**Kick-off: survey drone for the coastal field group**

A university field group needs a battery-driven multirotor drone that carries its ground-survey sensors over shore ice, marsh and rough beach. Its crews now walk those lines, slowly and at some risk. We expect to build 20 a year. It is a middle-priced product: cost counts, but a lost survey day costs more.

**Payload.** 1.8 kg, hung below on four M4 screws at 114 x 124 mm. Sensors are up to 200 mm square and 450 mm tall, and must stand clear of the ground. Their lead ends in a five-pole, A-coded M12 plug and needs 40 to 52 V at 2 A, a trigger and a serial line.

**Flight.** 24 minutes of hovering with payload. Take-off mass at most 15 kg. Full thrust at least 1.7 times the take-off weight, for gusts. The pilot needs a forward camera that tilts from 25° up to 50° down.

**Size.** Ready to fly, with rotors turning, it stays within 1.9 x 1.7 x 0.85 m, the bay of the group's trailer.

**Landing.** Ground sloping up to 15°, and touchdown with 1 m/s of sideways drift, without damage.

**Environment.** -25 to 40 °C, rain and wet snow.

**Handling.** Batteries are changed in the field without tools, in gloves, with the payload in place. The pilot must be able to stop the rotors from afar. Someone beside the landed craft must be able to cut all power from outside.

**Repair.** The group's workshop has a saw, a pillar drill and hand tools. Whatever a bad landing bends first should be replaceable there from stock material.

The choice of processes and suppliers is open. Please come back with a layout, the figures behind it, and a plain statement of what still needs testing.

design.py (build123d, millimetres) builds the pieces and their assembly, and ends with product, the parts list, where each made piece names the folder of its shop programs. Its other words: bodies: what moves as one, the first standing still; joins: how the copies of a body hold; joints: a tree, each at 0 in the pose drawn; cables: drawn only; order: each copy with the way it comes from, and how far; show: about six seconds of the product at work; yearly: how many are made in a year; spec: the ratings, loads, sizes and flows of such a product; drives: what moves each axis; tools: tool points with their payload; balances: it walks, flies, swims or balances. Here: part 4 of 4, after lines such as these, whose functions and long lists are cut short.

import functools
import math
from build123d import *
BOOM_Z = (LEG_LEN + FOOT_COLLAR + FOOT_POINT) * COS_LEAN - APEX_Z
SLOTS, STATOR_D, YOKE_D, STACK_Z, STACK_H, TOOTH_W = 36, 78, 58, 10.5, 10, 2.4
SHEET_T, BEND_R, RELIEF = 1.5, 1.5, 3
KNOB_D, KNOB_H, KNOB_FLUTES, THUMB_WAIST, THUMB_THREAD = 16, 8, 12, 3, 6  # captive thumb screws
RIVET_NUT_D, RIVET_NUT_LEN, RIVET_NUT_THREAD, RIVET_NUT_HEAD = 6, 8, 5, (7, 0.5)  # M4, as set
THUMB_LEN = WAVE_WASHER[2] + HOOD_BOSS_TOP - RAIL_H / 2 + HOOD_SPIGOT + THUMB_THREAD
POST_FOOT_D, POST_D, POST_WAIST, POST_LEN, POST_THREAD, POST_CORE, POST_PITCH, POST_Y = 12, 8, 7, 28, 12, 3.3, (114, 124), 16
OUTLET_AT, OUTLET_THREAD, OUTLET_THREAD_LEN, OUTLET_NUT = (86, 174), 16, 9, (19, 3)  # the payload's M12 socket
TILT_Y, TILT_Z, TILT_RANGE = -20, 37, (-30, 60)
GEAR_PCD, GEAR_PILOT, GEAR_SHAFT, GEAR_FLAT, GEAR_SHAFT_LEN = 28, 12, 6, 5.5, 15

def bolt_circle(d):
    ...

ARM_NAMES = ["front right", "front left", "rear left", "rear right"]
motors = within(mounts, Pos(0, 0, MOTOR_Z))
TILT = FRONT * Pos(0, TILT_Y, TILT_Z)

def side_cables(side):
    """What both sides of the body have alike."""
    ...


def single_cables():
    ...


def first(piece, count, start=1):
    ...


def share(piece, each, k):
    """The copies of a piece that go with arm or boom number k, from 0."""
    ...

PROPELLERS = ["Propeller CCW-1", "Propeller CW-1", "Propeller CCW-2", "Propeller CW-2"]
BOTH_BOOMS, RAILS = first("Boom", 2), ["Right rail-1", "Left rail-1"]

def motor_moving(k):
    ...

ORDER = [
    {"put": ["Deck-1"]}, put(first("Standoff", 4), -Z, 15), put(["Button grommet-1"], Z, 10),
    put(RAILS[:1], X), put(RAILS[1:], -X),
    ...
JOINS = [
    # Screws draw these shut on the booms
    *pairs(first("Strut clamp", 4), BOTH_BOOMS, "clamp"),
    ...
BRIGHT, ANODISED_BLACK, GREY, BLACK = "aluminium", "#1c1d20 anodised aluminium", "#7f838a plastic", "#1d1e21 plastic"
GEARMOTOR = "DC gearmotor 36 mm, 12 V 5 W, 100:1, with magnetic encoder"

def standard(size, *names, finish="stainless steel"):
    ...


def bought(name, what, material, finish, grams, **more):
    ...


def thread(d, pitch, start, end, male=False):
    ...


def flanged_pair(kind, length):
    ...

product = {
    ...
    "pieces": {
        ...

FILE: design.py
        **bought("Tilt gearmotor", GEARMOTOR, "steel", "steel", 105, threads=[thread(3, 0.5, (0, y, z), (6, y, z)) for y, z in bolt_circle(GEAR_PCD)]),
        **bought("Tilt encoder", GEARMOTOR, "plastic", BLACK, 28), **bought("Tilt shaft", GEARMOTOR, "steel", "steel", 7),
        **bought("AS150 socket", "AS150U connector for boards, 2 + 4 poles, 150 A", "nylon", BLACK, 16), **bought("AS150 plug", "AS150U cable plug, 2 + 4 poles, 150 A", "nylon", BLACK, 18),
        **bought("Phase plug", "bullet plug 3.5 mm, 40 A, with sleeve", "brass", "black rubber", 0.6),
        **bought("Payload socket", "M12 panel socket, 5 poles, 60 V 4 A, IP67, with gasket and lead", "brass", "nickel", 16, threads=[thread(OUTLET_THREAD, 1.5, (0, 0, 0), (0, 0, -OUTLET_THREAD_LEN), True)]),
        **bought("Socket nut, thread lock", "panel nut M16 x 1.5", "brass", "nickel", 3, threads=[thread(OUTLET_THREAD, 1.5, (0, 0, 0), (0, 0, OUTLET_NUT[1]))]),
        **bought("Hood thumb screw", "captive knurled thumb screw M4 x 28, waisted, with a plastic knob", "stainless steel", BLACK, 4, threads=[thread(4, 0.7, (0, 0, THUMB_THREAD - THUMB_LEN), (0, 0, -THUMB_LEN), True)]),
        **bought("Rivet nut", "blind rivet nut M4, small head, knurled, for a 6 mm hole", "stainless steel", "stainless steel", 1.1, threads=[thread(4, 0.7, (0, 0, RIVET_NUT_THREAD - RIVET_NUT_LEN), (0, 0, -RIVET_NUT_LEN))]),
        **bought("Rail spring pin", "slotted spring pin ISO 13337, 6 x 26", "stainless steel", "stainless steel", 2.4),
        **bought("Camera window", "coated glass window 17 x 1.1", "glass", "clear", 0.6),
        **bought("XT60 socket", "XT60PW-F connector for boards, 45 A", "nylon", "#e0b020 plastic", 4), **bought("XT60 plug", "XT60 cable plug, 45 A", "nylon", "#e0b020 plastic", 4),
        **bought("Loop key", "AS150U anti-spark loop key, 150 A: main switch", "nylon", BLACK, 48),
        **bought("Damper", "hollow silicone damping ball 13 x 15 for 7 mm holes, 30 Shore A, 0.3 N/mm", "silicone", "black rubber", 1),
        **bought("Grommet", "slit rubber grommet for a 10 mm hole, EPDM", "rubber EPDM", "black rubber", 0.3),
        **bought("Button grommet", "membrane grommet for a 10 mm hole, EPDM, pierced by its lead", "rubber EPDM", "black rubber", 0.4),
        **bought("Boom plug", "tube end plug 35, EPDM, pierced by its three leads", "rubber EPDM", "black rubber", 6), **bought("Strut plug", "tube plug 12, EPDM", "rubber EPDM", "black rubber", 1),
        **bought("Port bush", "cable bush for a 16 mm hole, EPDM", "rubber EPDM", "black rubber", 0.8), **bought("Trunnion bush", "slit cable bush for a 6 mm hole, EPDM", "rubber EPDM", "black rubber", 0.2),
        **bought("Phase connector", "MT60 three-pole connector pair, 60 A", "nylon", "#e0b020 plastic", 9),
        **bought("Leg band", "rubber sleeve 15.5 x 19 x 14, EPDM", "rubber EPDM", "#1c2233 rubber", 1.3),
        **standard("BEARING 6800", "Tilt bearing outer ring", "Tilt bearing inner ring"),
        **standard("ISO4762 M3x14", "Cheek screw, thread lock"), **standard("ISO4762 M3x16", "Propeller screw, thread lock"), **standard("ISO4762 M3x25", "Crossbar bolt"), **standard("ISO4762 M3x30", "Deck bolt", "Mast bolt"),
        **standard("ISO4762 M4x8", "Motor screw, thread lock"), **standard("ISO4762 M4x12", "Cap screw, thread lock"), **standard("ISO4762 M4x20", "Tie bolt"), **standard("ISO4762 M4x25", "Gusset bolt", "Foot bolt"),
        **standard("ISO4762 M4x30", "Apex bolt"), **standard("ISO4762 M4x35", "Strut bolt"), **standard("ISO4762 M4x40", "Crossing bolt"),
        **standard("ISO4762 M4x45", "Clamp screw, thread lock"), **standard("ISO7380 M4x12", "Post screw, thread lock"), **standard("ISO7380 M3x8", "Gearmotor screw, thread lock", "Antenna screw, thread lock"),
        **standard("ISO7380 M3x6", "Belly screw, thread lock", "Board screw, thread lock"),
        **standard("TAPPING 2.9x9.5", "Bulkhead screw", "Guard screw"), **standard("TAPPING 2.2x6.5", "Camera screw"), **standard("TAPPING 2.2x9.5", "Hatch screw", "Lid screw"), **standard("TAPPING 2.2x13", "Cover screw"),
        **standard("ISO10511 M3", "Deck nut", "Mast nut", "Crossbar nut"), **standard("ISO2338 3x8", "Corner pin"), **standard("ISO2338 3x6", "Mount pin"), **standard("DIN137 M4", "Hood wave washer"),
        **standard("ISO10511 M4", *(f"{kind} nut" for kind in ("Apex", "Strut", "Crossing", "Gusset", "Tie", "Foot"))),

        **flanged_pair("Rail", 35), **flanged_pair("Leg", 30), **flanged_pair("Fork", 30), **standard("ISO4026 M3x4", "Hub screw, thread lock"),
        **standard("CLINCH M4", "Clinch nut"), **standard("STANDOFF M3x10", "Standoff"),
        **standard("INSERT M4x8", "Hood insert", "Keeper insert", "Cap insert", finish="brass"), **standard("INSERT M3x6", "Cheek insert", finish="brass"),
    },
    "bodies": {
        "frame": [*BOTH_BOOMS, *RAILS, "Deck-1"],
        **{f"{name} rotor": motor_moving(k) + [PROPELLERS[k]] + share("Propeller cap", 1, k) + share("Propeller screw, thread lock", 4, k) for k, name in enumerate(ARM_NAMES)},
        "camera": ["Camera head-1", "Camera hatch-1", "Camera module-1", "Tilt shaft-1", "Tilt hub-1", "Hub screw, thread lock-1", "Trunnion-1", "Trunnion bush-1", "Tilt bearing inner ring-1",
                   "Hatch gasket-1", "Camera window-1", *first("Camera screw", 2), *first("Hatch screw", 2)],
    },
    "joins": JOINS,
    "joints": [
        # A positive turn gives lift: the two diagonals turn against each other
        *({"name": f"{name} rotor", "type": "hinge", "on": "frame", "moves": f"{name} rotor", "at": list((motors[k] * Pos(0, 0, STACK_Z)).position), "axis": [0, 0, (-1) ** k]} for k, name in enumerate(ARM_NAMES)),
        {"name": "camera tilt", "type": "hinge", "on": "frame", "moves": "camera", "at": list(TILT.position), "axis": [1, 0, 0], "range": list(TILT_RANGE)},
    ],
    "drives": [
        *({"joint": f"{name} rotor", "by": [f"Motor stator-{k + 1}", f"Motor rotor-{k + 1}"], "rated": 1.6, "peak": 2.4, "speed": 3700 * 6} for k, name in enumerate(ARM_NAMES)),
        {"joint": "camera tilt", "by": ["Tilt gearmotor-1", "Tilt shaft-1"], "rated": 0.5, "peak": 1.2, "speed": 120},
    ],
    "tools": [{"on": "Deck-1", "at": [0, POST_Y, BOOM_Z - SHEET_T], "payload_kg": 1.8}],  # the payload hangs on the four posts round this point
    "balances": True,  # it flies
    # Rails
    #   44.4 V (50.4 V full), 37 A hovering, 104 A at most: two packs in series, 8 AWG and AS150U (70 A lasting, 150 A in a climb), through the 125 A fuse, the shunts and the loop key on the power board
    #   44.4 V, 2 A: a fuse of its own on the power board, for the payload's M12 socket in the deck (1 supply, 2 ground, 3 trigger, 4 and 5 serial data, from the flight controller)
    #   12 V, 2 A: converter on the power board; a 2 A fuse to the tilt board, and a 1 A fuse to the video transmitter and, through that, the camera
    #   5 V, 2 A: converter on the power board; a 2 A fuse to the flight controller and all that hangs on its ports
    #   3.3 V, 0.1 A: regulator on the tilt board, for its controller and the encoder; the flight controller's signals are of 3.3 V too
    # Packs: each keeps itself above 10 C with its own heating foil. Their thermistors come by the signal pins of their plugs, and go with the voltage between the packs to the
    #   flight controller, which won't arm on a cold pack, and lands at 3.4 V a cell in either, well before a protection board opens
    # Rotor motors, 25 A at most: each from its 60 A speed controller by bullet plugs and three 16 AWG phases in rail and boom, with an MT60 connector behind the boom's plug; 14 AWG and XT60 from the power board; throttle lead from the flight controller
    # Tilt gearmotor, 1.2 A stalled, and its 3.3 V encoder: one cable to the bridge and controller on the tilt board, which a pin-to-pin lead (1 command, 2 ground, 3 +12 V) joins to the power board by the right rail and the front boom
    # Camera: through the trunnion, the front boom and the left rail to the video transmitter, whose coax feeds the stub antenna
    # Command receiver (left rail), GNSS and compass (right rail), rangefinder, arming button and both data radios: a cable each to the flight controller; coax from the radios to the whips
    # Stop: the radio's motor cut stops the rotors from afar. It locks the speed controllers until the loop key has been out, as a link lost after landing does. With the rotors at rest, the arming button locks them too, and pulling the key cuts all power
    # The phases have 60 of slack in the boom, and all cables are tied to the deck; slack, ties and the small signal plugs are not drawn
    "cables": side_cables(1) + side_cables(-1) + single_cables(),
    "order": ORDER,
    "show": [
        {"move": {f"{name} rotor": 360 for name in ARM_NAMES}, "seconds": 1.5},
        {"move": {**{f"{name} rotor": 1440 for name in ARM_NAMES}, "camera tilt": TILT_RANGE[1]}, "seconds": 1.5, "steady": True},
        {"move": {**{f"{name} rotor": 2880 for name in ARM_NAMES}, "camera tilt": TILT_RANGE[0]}, "seconds": 2, "steady": True},
        {"move": {**{f"{name} rotor": 3600 for name in ARM_NAMES}, "camera tilt": 0}, "seconds": 1, "steady": True},
    ],
    "spec": {
        "grams": 13000,  # an estimate: 14.8 kg at take-off, less the payload
        "volts": 44.4, "watts": 1720, "run_hours": 0.4, "celsius": [-25, 40], "use": "outdoor", "rpm": 2420,
        "loads": [{"on": f"Motor plate-{k + 1}", "newtons": 72, "way": [0, 0, 1]} for k in range(4)],  # full thrust
    },
}
